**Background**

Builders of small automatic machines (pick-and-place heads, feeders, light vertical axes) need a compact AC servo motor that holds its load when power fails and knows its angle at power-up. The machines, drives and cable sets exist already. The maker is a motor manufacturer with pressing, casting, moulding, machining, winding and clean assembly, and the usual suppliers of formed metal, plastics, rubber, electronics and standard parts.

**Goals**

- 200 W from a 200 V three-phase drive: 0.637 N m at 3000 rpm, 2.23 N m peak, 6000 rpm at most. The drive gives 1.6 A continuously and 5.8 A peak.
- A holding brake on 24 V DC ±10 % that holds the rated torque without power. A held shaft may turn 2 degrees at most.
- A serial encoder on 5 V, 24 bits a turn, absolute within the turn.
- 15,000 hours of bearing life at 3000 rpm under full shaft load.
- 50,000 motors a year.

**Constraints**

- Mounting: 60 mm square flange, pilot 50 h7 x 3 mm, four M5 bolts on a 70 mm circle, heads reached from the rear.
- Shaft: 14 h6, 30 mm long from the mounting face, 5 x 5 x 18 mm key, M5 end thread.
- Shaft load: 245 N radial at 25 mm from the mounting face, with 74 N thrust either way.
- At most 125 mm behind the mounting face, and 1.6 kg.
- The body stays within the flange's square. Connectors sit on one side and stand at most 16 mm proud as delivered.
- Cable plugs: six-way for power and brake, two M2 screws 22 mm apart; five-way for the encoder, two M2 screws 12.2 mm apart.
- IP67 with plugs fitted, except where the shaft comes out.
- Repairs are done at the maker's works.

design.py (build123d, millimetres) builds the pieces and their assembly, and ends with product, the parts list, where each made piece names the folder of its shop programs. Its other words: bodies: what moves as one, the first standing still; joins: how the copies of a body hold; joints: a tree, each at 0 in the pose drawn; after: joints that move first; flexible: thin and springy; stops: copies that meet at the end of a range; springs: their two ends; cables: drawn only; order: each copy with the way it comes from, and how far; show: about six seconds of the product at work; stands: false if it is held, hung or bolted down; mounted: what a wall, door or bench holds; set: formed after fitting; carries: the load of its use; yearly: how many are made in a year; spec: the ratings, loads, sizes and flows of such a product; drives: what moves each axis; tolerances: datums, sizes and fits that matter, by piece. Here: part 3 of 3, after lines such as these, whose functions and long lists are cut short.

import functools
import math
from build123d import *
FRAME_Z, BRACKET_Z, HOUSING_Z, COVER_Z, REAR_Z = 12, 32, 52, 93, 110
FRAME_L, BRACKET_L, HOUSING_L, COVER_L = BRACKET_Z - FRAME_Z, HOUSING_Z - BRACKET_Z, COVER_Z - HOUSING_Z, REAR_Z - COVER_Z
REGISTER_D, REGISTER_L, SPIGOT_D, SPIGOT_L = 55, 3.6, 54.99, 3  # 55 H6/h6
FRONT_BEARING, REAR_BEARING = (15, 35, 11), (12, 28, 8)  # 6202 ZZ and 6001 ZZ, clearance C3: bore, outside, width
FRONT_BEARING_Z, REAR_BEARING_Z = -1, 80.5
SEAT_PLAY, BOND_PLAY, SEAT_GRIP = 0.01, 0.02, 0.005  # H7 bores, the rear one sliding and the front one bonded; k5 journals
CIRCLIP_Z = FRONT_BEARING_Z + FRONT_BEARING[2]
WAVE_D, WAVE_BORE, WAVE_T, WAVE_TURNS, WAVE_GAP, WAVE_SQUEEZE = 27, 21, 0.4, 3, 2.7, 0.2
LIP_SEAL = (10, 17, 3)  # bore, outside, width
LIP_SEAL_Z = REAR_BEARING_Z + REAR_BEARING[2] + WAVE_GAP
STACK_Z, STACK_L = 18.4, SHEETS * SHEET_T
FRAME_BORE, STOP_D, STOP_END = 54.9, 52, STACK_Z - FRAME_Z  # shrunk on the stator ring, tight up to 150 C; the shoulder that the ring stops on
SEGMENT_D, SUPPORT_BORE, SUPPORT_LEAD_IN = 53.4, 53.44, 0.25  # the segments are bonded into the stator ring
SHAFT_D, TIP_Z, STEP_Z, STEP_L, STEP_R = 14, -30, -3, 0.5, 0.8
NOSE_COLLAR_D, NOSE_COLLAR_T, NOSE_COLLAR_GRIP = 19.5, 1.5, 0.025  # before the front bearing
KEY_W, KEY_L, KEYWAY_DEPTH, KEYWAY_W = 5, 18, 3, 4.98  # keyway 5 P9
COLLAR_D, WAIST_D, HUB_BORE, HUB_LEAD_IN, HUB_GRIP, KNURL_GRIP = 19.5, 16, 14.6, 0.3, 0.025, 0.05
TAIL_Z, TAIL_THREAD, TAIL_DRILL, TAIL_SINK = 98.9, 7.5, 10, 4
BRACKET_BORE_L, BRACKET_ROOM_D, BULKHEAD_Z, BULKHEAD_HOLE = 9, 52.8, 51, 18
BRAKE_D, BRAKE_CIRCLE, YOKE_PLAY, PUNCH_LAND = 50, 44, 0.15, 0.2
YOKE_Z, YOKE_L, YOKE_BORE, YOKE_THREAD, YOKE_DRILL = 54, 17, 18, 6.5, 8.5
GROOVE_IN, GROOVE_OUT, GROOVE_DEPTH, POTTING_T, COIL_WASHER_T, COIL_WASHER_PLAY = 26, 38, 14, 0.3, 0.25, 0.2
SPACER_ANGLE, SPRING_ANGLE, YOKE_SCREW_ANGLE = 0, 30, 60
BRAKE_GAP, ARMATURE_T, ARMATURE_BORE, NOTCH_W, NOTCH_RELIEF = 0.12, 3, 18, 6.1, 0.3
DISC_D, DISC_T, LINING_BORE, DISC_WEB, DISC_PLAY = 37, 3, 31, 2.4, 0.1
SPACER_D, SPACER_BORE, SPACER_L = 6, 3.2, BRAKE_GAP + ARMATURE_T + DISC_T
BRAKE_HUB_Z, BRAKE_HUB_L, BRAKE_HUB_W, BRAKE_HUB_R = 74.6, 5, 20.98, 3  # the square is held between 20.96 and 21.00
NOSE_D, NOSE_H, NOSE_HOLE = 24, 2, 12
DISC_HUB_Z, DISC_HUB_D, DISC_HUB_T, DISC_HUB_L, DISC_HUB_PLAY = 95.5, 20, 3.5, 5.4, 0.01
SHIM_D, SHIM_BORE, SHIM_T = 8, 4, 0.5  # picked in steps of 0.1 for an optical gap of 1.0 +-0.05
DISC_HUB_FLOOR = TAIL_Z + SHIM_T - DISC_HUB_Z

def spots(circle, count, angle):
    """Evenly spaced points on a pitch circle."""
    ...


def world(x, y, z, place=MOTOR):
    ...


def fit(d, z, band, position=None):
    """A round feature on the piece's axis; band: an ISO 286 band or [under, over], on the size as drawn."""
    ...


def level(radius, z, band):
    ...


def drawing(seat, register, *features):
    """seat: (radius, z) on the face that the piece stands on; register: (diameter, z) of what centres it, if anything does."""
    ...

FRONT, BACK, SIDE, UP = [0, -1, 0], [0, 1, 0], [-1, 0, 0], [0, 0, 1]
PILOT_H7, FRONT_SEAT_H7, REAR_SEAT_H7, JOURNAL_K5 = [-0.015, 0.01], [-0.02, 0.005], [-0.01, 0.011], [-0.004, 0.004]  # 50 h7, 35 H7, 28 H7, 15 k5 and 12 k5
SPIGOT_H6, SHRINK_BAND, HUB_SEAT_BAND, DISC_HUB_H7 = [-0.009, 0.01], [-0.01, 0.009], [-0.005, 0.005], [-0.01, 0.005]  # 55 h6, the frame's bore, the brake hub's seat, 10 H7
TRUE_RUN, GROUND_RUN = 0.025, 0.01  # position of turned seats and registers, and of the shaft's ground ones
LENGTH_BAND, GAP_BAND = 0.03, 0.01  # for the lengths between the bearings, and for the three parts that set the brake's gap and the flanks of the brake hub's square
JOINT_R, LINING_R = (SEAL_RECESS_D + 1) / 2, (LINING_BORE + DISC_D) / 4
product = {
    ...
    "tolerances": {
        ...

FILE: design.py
        "Stator frame": drawing((JOINT_R, 0), (REGISTER_D, REGISTER_L / 2), fit(REGISTER_D, REGISTER_L / 2, "H6"), fit(FRAME_BORE, FRAME_L / 2, SHRINK_BAND, TRUE_RUN),
                                level(STOP_D / 2 + 1, STOP_END, LENGTH_BAND), level(JOINT_R, FRAME_L, LENGTH_BAND)),
        "Stator ring": drawing(((SPIGOT_D + SUPPORT_BORE) / 4, 0), (SPIGOT_D, STACK_L / 2), fit(SPIGOT_D, STACK_L / 2, SPIGOT_H6), fit(SUPPORT_BORE, STACK_L / 2, "H7")),
        "Middle bracket": drawing((JOINT_R, 0), (REGISTER_D, BRACKET_BORE_L / 2), fit(REGISTER_D, BRACKET_BORE_L / 2, "H6"), fit(SPIGOT_D, BRACKET_L + SPIGOT_L / 2, SPIGOT_H6, TRUE_RUN),
                                  level(JOINT_R, BRACKET_L, LENGTH_BAND), level(BRAKE_CIRCLE / 2, YOKE_Z - BRACKET_Z, LENGTH_BAND)),
        "Brake housing": drawing((JOINT_R, 0), (REGISTER_D, REGISTER_L / 2), fit(REGISTER_D, REGISTER_L / 2, "H6"),
                                 fit(REAR_BEARING[1] + SEAT_PLAY, REAR_BEARING_Z - HOUSING_Z + REAR_BEARING[2] / 2, REAR_SEAT_H7, TRUE_RUN),
                                 level(WAVE_BORE / 2 + 1, LIP_SEAL_Z - HOUSING_Z, LENGTH_BAND), level(NOSE_D / 2 + 2, HOUSING_L, LENGTH_BAND)),
        "Shaft": drawing((COLLAR_D / 2 - 1, CIRCLIP_Z), (FRONT_BEARING[0] + SEAT_GRIP, CIRCLIP_Z / 2), fit(FRONT_BEARING[0] + SEAT_GRIP, CIRCLIP_Z / 2, JOURNAL_K5),
                         fit(SHAFT_D, TIP_Z + KEY_L + 3, "h6", GROUND_RUN), fit(HUB_BORE + HUB_GRIP, REAR_BEARING_Z - 1, HUB_SEAT_BAND),
                         fit(REAR_BEARING[0] + SEAT_GRIP, REAR_BEARING_Z + REAR_BEARING[2] / 2, JOURNAL_K5, GROUND_RUN), fit(LIP_SEAL[0], DISC_HUB_Z, "h5", GROUND_RUN),
                         level((HUB_BORE + WAIST_D) / 4, BRAKE_HUB_Z, 2 * LENGTH_BAND), level(REAR_BEARING[0] / 2 + 0.5, REAR_BEARING_Z, 2 * LENGTH_BAND), level(SHIM_D / 2, TAIL_Z, 2 * LENGTH_BAND)),
        "Shaft collar": drawing((NOSE_COLLAR_D / 2 - 1, NOSE_COLLAR_T), None, fit(FRONT_BEARING[0] + SEAT_GRIP - NOSE_COLLAR_GRIP, NOSE_COLLAR_T / 2, "H6")),
        "Brake yoke": drawing((BRAKE_CIRCLE / 2, 0), None, level((YOKE_BORE + GROOVE_IN) / 4, YOKE_L, 2 * LENGTH_BAND)),
        "Brake hub": drawing((HUB_BORE / 2 + 1, 0), None, fit(HUB_BORE, BRAKE_HUB_L / 2, "H6"), level(BRAKE_HUB_W / 2, BRAKE_HUB_L / 2, GAP_BAND)),  # each flank of the square
        "Brake spacer": drawing((SPACER_D / 2 - 0.5, 0), None, fit(SPACER_D, SPACER_L / 2, "h9"), level(SPACER_D / 2 - 0.5, SPACER_L, GAP_BAND)),
        "Brake armature": drawing((LINING_R, 0), None, level(LINING_R, ARMATURE_T, GAP_BAND),
                                  *[{"at": [*p, ARMATURE_T / 2], "d": NOTCH_W, "size": "JS10"} for p in spots(BRAKE_CIRCLE - 2 * NOTCH_RELIEF, 3, SPACER_ANGLE)]),
        "Friction disc": drawing((LINING_R, 0), None, level(LINING_R, DISC_T, GAP_BAND), level((BRAKE_HUB_W + DISC_PLAY) / 2, DISC_T / 2, 2 * GAP_BAND)),
        "Disc hub": drawing((SHIM_D / 2, DISC_HUB_FLOOR), (LIP_SEAL[0] + DISC_HUB_PLAY, DISC_HUB_FLOOR / 2), fit(LIP_SEAL[0] + DISC_HUB_PLAY, DISC_HUB_FLOOR / 2, DISC_HUB_H7),
                            level(DISC_HUB_D / 2 - 1, DISC_HUB_T, LENGTH_BAND)),
    },
    "stands": False,
    "mounted": ["Front flange-1"],
    "spec": {
        "grams": 1400, "size": [None, 140, 60], "volts": 200, "watts": 200, "ip": 67, "rpm": 6000,  # IP67 with plugs fitted, and not at the shaft
        "mates": [["Front flange-1", "PCD 70"], ["Shaft-1", "M5"], ["Middle bracket-1", "M2"]],
        "loads": [{"on": "Shaft-1", "newtons": 74, "way": BACK, "at": world(0, 0, TIP_Z)}, {"joint": "shaft", "newton_metres": 2.23}],
    },
}
